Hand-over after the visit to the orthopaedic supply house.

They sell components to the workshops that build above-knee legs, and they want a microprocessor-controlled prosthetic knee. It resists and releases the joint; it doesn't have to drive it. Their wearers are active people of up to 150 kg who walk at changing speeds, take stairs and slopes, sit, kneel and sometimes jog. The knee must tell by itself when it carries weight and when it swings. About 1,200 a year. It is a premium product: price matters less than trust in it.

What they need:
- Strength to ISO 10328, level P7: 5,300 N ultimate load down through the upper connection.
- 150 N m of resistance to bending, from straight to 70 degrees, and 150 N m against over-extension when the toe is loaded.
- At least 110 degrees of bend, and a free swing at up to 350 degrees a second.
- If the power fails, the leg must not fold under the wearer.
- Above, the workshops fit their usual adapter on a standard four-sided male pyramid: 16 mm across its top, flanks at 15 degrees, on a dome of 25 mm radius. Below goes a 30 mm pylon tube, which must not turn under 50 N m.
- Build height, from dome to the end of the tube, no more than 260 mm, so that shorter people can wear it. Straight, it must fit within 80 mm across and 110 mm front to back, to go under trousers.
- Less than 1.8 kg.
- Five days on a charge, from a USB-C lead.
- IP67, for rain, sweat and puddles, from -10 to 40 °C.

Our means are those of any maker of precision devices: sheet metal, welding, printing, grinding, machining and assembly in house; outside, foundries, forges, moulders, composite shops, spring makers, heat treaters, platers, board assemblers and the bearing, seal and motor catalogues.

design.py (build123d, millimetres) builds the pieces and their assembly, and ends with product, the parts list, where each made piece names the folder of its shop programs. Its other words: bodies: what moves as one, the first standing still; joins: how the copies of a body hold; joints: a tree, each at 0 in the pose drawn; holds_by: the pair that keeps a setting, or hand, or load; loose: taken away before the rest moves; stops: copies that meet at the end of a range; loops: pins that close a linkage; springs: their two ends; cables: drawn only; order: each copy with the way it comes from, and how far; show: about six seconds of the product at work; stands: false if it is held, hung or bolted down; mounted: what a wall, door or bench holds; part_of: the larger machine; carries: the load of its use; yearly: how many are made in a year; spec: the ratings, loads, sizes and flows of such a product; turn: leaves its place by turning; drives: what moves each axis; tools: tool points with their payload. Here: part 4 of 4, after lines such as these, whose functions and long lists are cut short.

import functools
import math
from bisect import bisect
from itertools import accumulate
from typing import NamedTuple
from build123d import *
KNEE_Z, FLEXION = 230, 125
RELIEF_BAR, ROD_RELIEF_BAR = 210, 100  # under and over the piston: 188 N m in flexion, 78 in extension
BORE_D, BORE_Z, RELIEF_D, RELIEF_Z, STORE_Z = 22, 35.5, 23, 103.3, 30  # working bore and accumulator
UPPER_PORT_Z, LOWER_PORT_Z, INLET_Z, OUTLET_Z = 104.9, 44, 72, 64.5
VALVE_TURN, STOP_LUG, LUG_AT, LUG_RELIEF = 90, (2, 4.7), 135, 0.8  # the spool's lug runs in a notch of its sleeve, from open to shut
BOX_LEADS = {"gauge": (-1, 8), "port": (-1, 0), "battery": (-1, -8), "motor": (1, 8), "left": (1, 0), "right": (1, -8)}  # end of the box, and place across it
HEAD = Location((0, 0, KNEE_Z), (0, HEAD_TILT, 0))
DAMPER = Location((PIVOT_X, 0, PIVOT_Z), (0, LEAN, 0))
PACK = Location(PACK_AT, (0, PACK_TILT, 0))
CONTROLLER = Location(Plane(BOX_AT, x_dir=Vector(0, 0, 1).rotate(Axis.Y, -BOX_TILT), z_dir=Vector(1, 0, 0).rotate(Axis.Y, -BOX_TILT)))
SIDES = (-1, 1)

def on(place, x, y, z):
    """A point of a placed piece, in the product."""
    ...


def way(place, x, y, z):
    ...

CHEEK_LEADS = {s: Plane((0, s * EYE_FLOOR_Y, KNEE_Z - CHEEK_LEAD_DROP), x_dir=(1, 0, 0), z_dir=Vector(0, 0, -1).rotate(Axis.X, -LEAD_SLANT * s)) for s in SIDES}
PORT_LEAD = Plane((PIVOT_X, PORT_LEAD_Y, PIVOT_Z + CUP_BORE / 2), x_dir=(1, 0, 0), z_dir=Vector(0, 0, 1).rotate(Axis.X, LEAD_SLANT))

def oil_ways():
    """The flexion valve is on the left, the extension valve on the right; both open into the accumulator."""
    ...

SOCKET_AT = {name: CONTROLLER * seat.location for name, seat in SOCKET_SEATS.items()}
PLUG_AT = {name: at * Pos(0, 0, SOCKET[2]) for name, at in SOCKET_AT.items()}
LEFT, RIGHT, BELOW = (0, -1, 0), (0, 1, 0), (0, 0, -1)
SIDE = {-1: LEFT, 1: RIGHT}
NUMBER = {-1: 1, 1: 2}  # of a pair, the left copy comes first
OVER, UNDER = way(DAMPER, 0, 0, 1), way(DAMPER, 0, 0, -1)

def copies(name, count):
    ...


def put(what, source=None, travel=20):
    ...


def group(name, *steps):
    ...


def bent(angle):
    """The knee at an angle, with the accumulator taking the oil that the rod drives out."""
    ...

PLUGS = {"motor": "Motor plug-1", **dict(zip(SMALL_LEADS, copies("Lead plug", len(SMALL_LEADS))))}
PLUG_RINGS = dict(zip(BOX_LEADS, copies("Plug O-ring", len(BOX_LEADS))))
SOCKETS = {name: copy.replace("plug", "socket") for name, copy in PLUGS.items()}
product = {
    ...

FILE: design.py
    # The damper is filled under vacuum through its fill valve, rod out; a gun then doses the 1.35 ml of reserve against the accumulator's spring, and the plug goes in.
    # Each lead comes with its module
    "order": [
        *[group(f"valve {n}", put(f"Valve sleeve-{n}"), put(f"Sleeve O-ring-{n}", UNDER, 8), put(f"Sleeve O-ring-{n + 2}", OVER, 8), put(f"Spool O-ring-{n}", OVER, 8),
                put(f"Valve spool-{n}", OVER)) for n in (1, 2)],
        group("valve drive", put("Motor plate-1"), *[put([f"Valve motor-{n}", f"Valve motor shaft-{n}"], OVER) for n in (1, 2)], put(copies("Motor screw", 4), UNDER)),
        group("accumulator piston", put("Accumulator piston-1"), put("Accumulator O-ring-1", OVER, 10)),
        group("foot", put("Damper foot-1"), *[put(f"Pivot bush-{NUMBER[s]}", SIDE[s]) for s in SIDES], put("Vent plug-1", way(DAMPER, -1, 0, 0), 10),
              put("Timing shim-1", OVER), put("Foot O-ring-1", OVER),
              put("Accumulator spring-1", OVER, 30), put("@accumulator piston", OVER)),
        group("cap", put("Damper cap-1"), put("Rod seal-1", UNDER), put("Rod guide-1", UNDER), put("Rod wiper-1", OVER), put("Cap O-ring-1", UNDER)),
        group("rod eye", put("Rod eye-1"), put("Eye bush-1", LEFT)),
        group("piston rod", put("Piston-1"), put("Piston O-ring-1", OVER), put("Piston seal-1", OVER), put("Guide band-1", UNDER),
              put("Piston rod-1", OVER), put("@cap", OVER, 80), put("@rod eye", OVER)),
        group("damper", put("Damper housing-1"), put(["Upper check valve-1", "Rod side relief valve-1"], OVER, 50), put("Lower check valve-1", OVER, 85), put("Gallery plug-1", OVER, 10),
              *[put(f"Expander plug-{k + 1}", way(DAMPER * w.mouth.location, 0, 0, -1), 10) for k, w in enumerate(oil_ways())],
              put("Relief valve-1", UNDER, 40), put("@valve 1", OVER, 50), put("@valve 2", OVER, 50),
              put("Oil thermistor-1", OVER, 45), put("Motor lead seal-1", UNDER, 45), put("@valve drive", OVER, 40), put("Motor plate screw-1", OVER, 45),
              put(copies("Encoder plug", 2), OVER), put("Motor gasket-1", OVER), put("Extension spring-1", OVER, 80), put("Inner extension spring-1", OVER, 80),
              put("@piston rod", OVER, 30), put(copies("Cap screw", 2), OVER), put("Motor lid-1", OVER), put(copies("Motor lid screw", 2), OVER),
              put("@foot", UNDER), put("Fill valve-1", LEFT), put("Fill plug-1", LEFT)),
        group("head", put("Knee head-1"), put("Ring magnet-1", LEFT),
              *[put([f"{name}-{NUMBER[s]}" for name in names], SIDE[s], 25) for s in SIDES for names in (["Needle bearing cup", "Needle bearing cage"], ["Axle seal"], ["Thrust washer"])],
              put("Pyramid-1", way(HEAD, 0, 0, 1)), put(copies("Pyramid screw", 4), way(HEAD, 0, 0, 1), 30)),
        group("head and damper", put("@damper"), put("@head", way(HEAD, -1, 0, 0), 40), put("Eye pin-1", LEFT, 40), put("Eye pin clip-1", way(HEAD, 1, 0, 0), 15)),
        group("receiver", put("Tube receiver-1"), put("Strain gauge-1", (-1, 0, 0), 10), put("Strain gauge-2", (1, 0, 0), 10)),
        group("cells", put("Nickel tab-1"), *[put(copy, way(PACK, 0, 0, 1), 55) for copy in [*copies("Cell", 2), "Waist insulator-1", "Pole insulator-1", "Nickel tab-2"]],
              put("Protection module-1", way(PACK, 1, 0, 0))),
        group("battery lid", put("Battery lid-1"), put("Cell pad-1", way(PACK, 0, 0, -1))),
        group("battery", put("Battery case-1"), put("Battery lead seal-1", way(PACK, 0, 0, -1), 10), put("@cells", way(PACK, 0, 0, 1), 75),
              put("@battery lid", way(PACK, 0, 0, 1)), put("Battery pad-1", way(PACK, 1, 0, 0), 10)),
        group("main board", put("Main board-1"), put("Beeper-1", way(CONTROLLER, 0, 0, 1)), *[put(SOCKETS[name], way(SOCKET_AT[name], 0, 0, 1), 10) for name in BOX_LEADS],
              put(["Vibrator-1", "Reserve capacitor-1"], way(CONTROLLER, 0, 0, -1))),
        group("controller lid", put("Controller lid-1"), put("Lid O-ring-1", way(CONTROLLER, 0, 0, -1))),
        *[group(f"{name} plug", put(PLUGS[name]), put(PLUG_RINGS[name], way(PLUG_AT[name], 0, 0, -1), 10)) for name in BOX_LEADS],
        group("controller", put("Controller box-1"), put(copies("Insert", 6), way(CONTROLLER, 0, 0, 1)),
              put("@main board", way(CONTROLLER, 0, 0, 1)), put(copies("Main board screw", 2), way(CONTROLLER, 0, 0, 1)), put("@controller lid", way(CONTROLLER, 0, 0, 1)),
              put(copies("Lid screw", 4), way(CONTROLLER, 0, 0, 1)), *[put(f"@{name} plug", way(CONTROLLER, -1, 0, 0)) for name in ("gauge", "port", "battery")]),
        group("angle board", put("Angle board-1"), put("Tact switch-1", LEFT), put(copies("Hall sensor", 2), RIGHT)),
        group("button board", put("Button board-1"), put("Tact switch-2", RIGHT)),
        group("port board", put("Port board-1"), put("USB-C socket-1", RIGHT)),
        *[group(f"knee cap {NUMBER[s]}", put(f"Knee cap-{NUMBER[s]}"), put([f"Button-{NUMBER[s]}", f"Knee cap O-ring-{NUMBER[s]}"], SIDE[-s]),
                put(f"Light pipe-{NUMBER[s]}", SIDE[s], 10)) for s in SIDES],
        *[group(f"lower cap {NUMBER[s]}", put(cap), put(f"Pivot cap O-ring-{NUMBER[s]}", SIDE[-s], 10)) for s, cap in zip(SIDES, ("Pivot cap-1", "Port cover-1"))],
        group("axle", put("Knee axle-1"), put("Axle O-ring-1", RIGHT, 60)),

        put("Shin frame-1"),
        *[{"put": copies(name, 2), "path": [[0, 0, 4], [75, 0, 0]]} for name in ("Bumper shim", "Bumper")],
        put(["Bumper-3", "Bumper-4"], (1, 0, 0), 80),
        put("@receiver", BELOW), put(copies("Receiver screw", 4), BELOW, 60), put("Clamp collar-1", BELOW, 30), put("Clamp screw-1", RIGHT, 30),
        put("Cable seal-3", way(PORT_LEAD, 0, 0, -1), 25), put("@port board", RIGHT), put(["Board screw-5", "Board screw-6"], RIGHT),
        {"put": ["@battery"], "path": [[2, 0, 9], [0, 0, 80], [70, 0, 0]]}, put("Battery screw-1", way(PACK, 0, 0, 1), 150),
        {"put": ["@controller"], "path": [[4, 0, 0], [0, 0, 14], [12, 0, 0], [0, 0, 35], [32, 0, 0], [0, 0, 28], [60, 0, 0]]}, put(copies("Controller screw", 2), way(CONTROLLER, 0, 0, 1), 90),
        {"put": ["@head and damper"], "turn": {"at": [8, 0, 110], "axis": RIGHT, "angle": 4}, "path": [[48, 0, 225]]},
        put("Pivot pin-1", LEFT, 55), put("Pivot circlip-1", LEFT), put("@axle", LEFT, 70), put("Axle O-ring-2", RIGHT), put("Axle screw-1", RIGHT, 25),
        *[put(f"Cable seal-{NUMBER[s]}", way(CHEEK_LEADS[s], 0, 0, -1), 25) for s in SIDES],
        put("@angle board", LEFT), put(["Board screw-1", "Board screw-2"], LEFT), put("@button board", RIGHT), put(["Board screw-3", "Board screw-4"], RIGHT),
        *[{"put": [f"@{name} plug"], "path": [way(CONTROLLER, 7.5, 0, 0), [12, -12 if name == "left" else 0, 2], [0, 0, 6], [70, 0, 0]]} for name in ("left", "motor", "right")],
        put("@knee cap 1", LEFT), put("@knee cap 2", RIGHT),
        put("@lower cap 1", LEFT), put("@lower cap 2", RIGHT),
    ],
    "show": [
        {"move": {"flexion valve": 77}, "seconds": 0.3},  # heel strike: the knee yields slowly under weight
        {"move": bent(18), "seconds": 0.7},
        {"move": bent(0), "seconds": 0.5},
        {"move": {"flexion valve": 10}, "seconds": 0.2},  # toe off
        {"move": bent(62), "seconds": 0.6},
        {"move": {**bent(10), "flexion valve": 77}, "seconds": 0.4},  # the springs swing the shin forward
        {"move": {**bent(0), "extension valve": 60}, "seconds": 0.3},  # and the last degrees are damped
        {"move": {**bent(FLEXION), "flexion valve": 70, "extension valve": 0}, "seconds": 1.7},  # sitting down and kneeling
        {"move": {**bent(0), "flexion valve": 0}, "seconds": 1.3},
    ],
    "carries": [{"on": ["Pyramid-1"], "newtons": 1470}],
    "spec": {
        "grams": 1600, "ip": 67, "volts": 3.7, "watts": 0.1, "run_hours": 120,
        # The ultimate load of ISO 10328, level P7, for a wearer of 150 kg
        "loads": [{"on": "Pyramid-1", "newtons": 5300, "way": BELOW}, {"joint": "knee", "newton_metres": 150}, {"in": "Damper housing-1", "bar": RELIEF_BAR}],
        "flows": [{"of": "hydraulic oil", "bar": RELIEF_BAR, "in": on(DAMPER, 0, 0, LOWER_PORT_Z), "out": on(DAMPER, 5, 0, STORE_Z - 0.7), "open": {"flexion valve": 0}, "shut": {"flexion valve": VALVE_TURN}, "bore": 2},
                  {"of": "hydraulic oil", "bar": ROD_RELIEF_BAR, "in": on(DAMPER, -9.5, 0, UPPER_PORT_Z), "out": on(DAMPER, 5, 0, STORE_Z - 0.7), "open": {"extension valve": 0}, "shut": {"extension valve": VALVE_TURN}, "bore": 2}],
    },
}
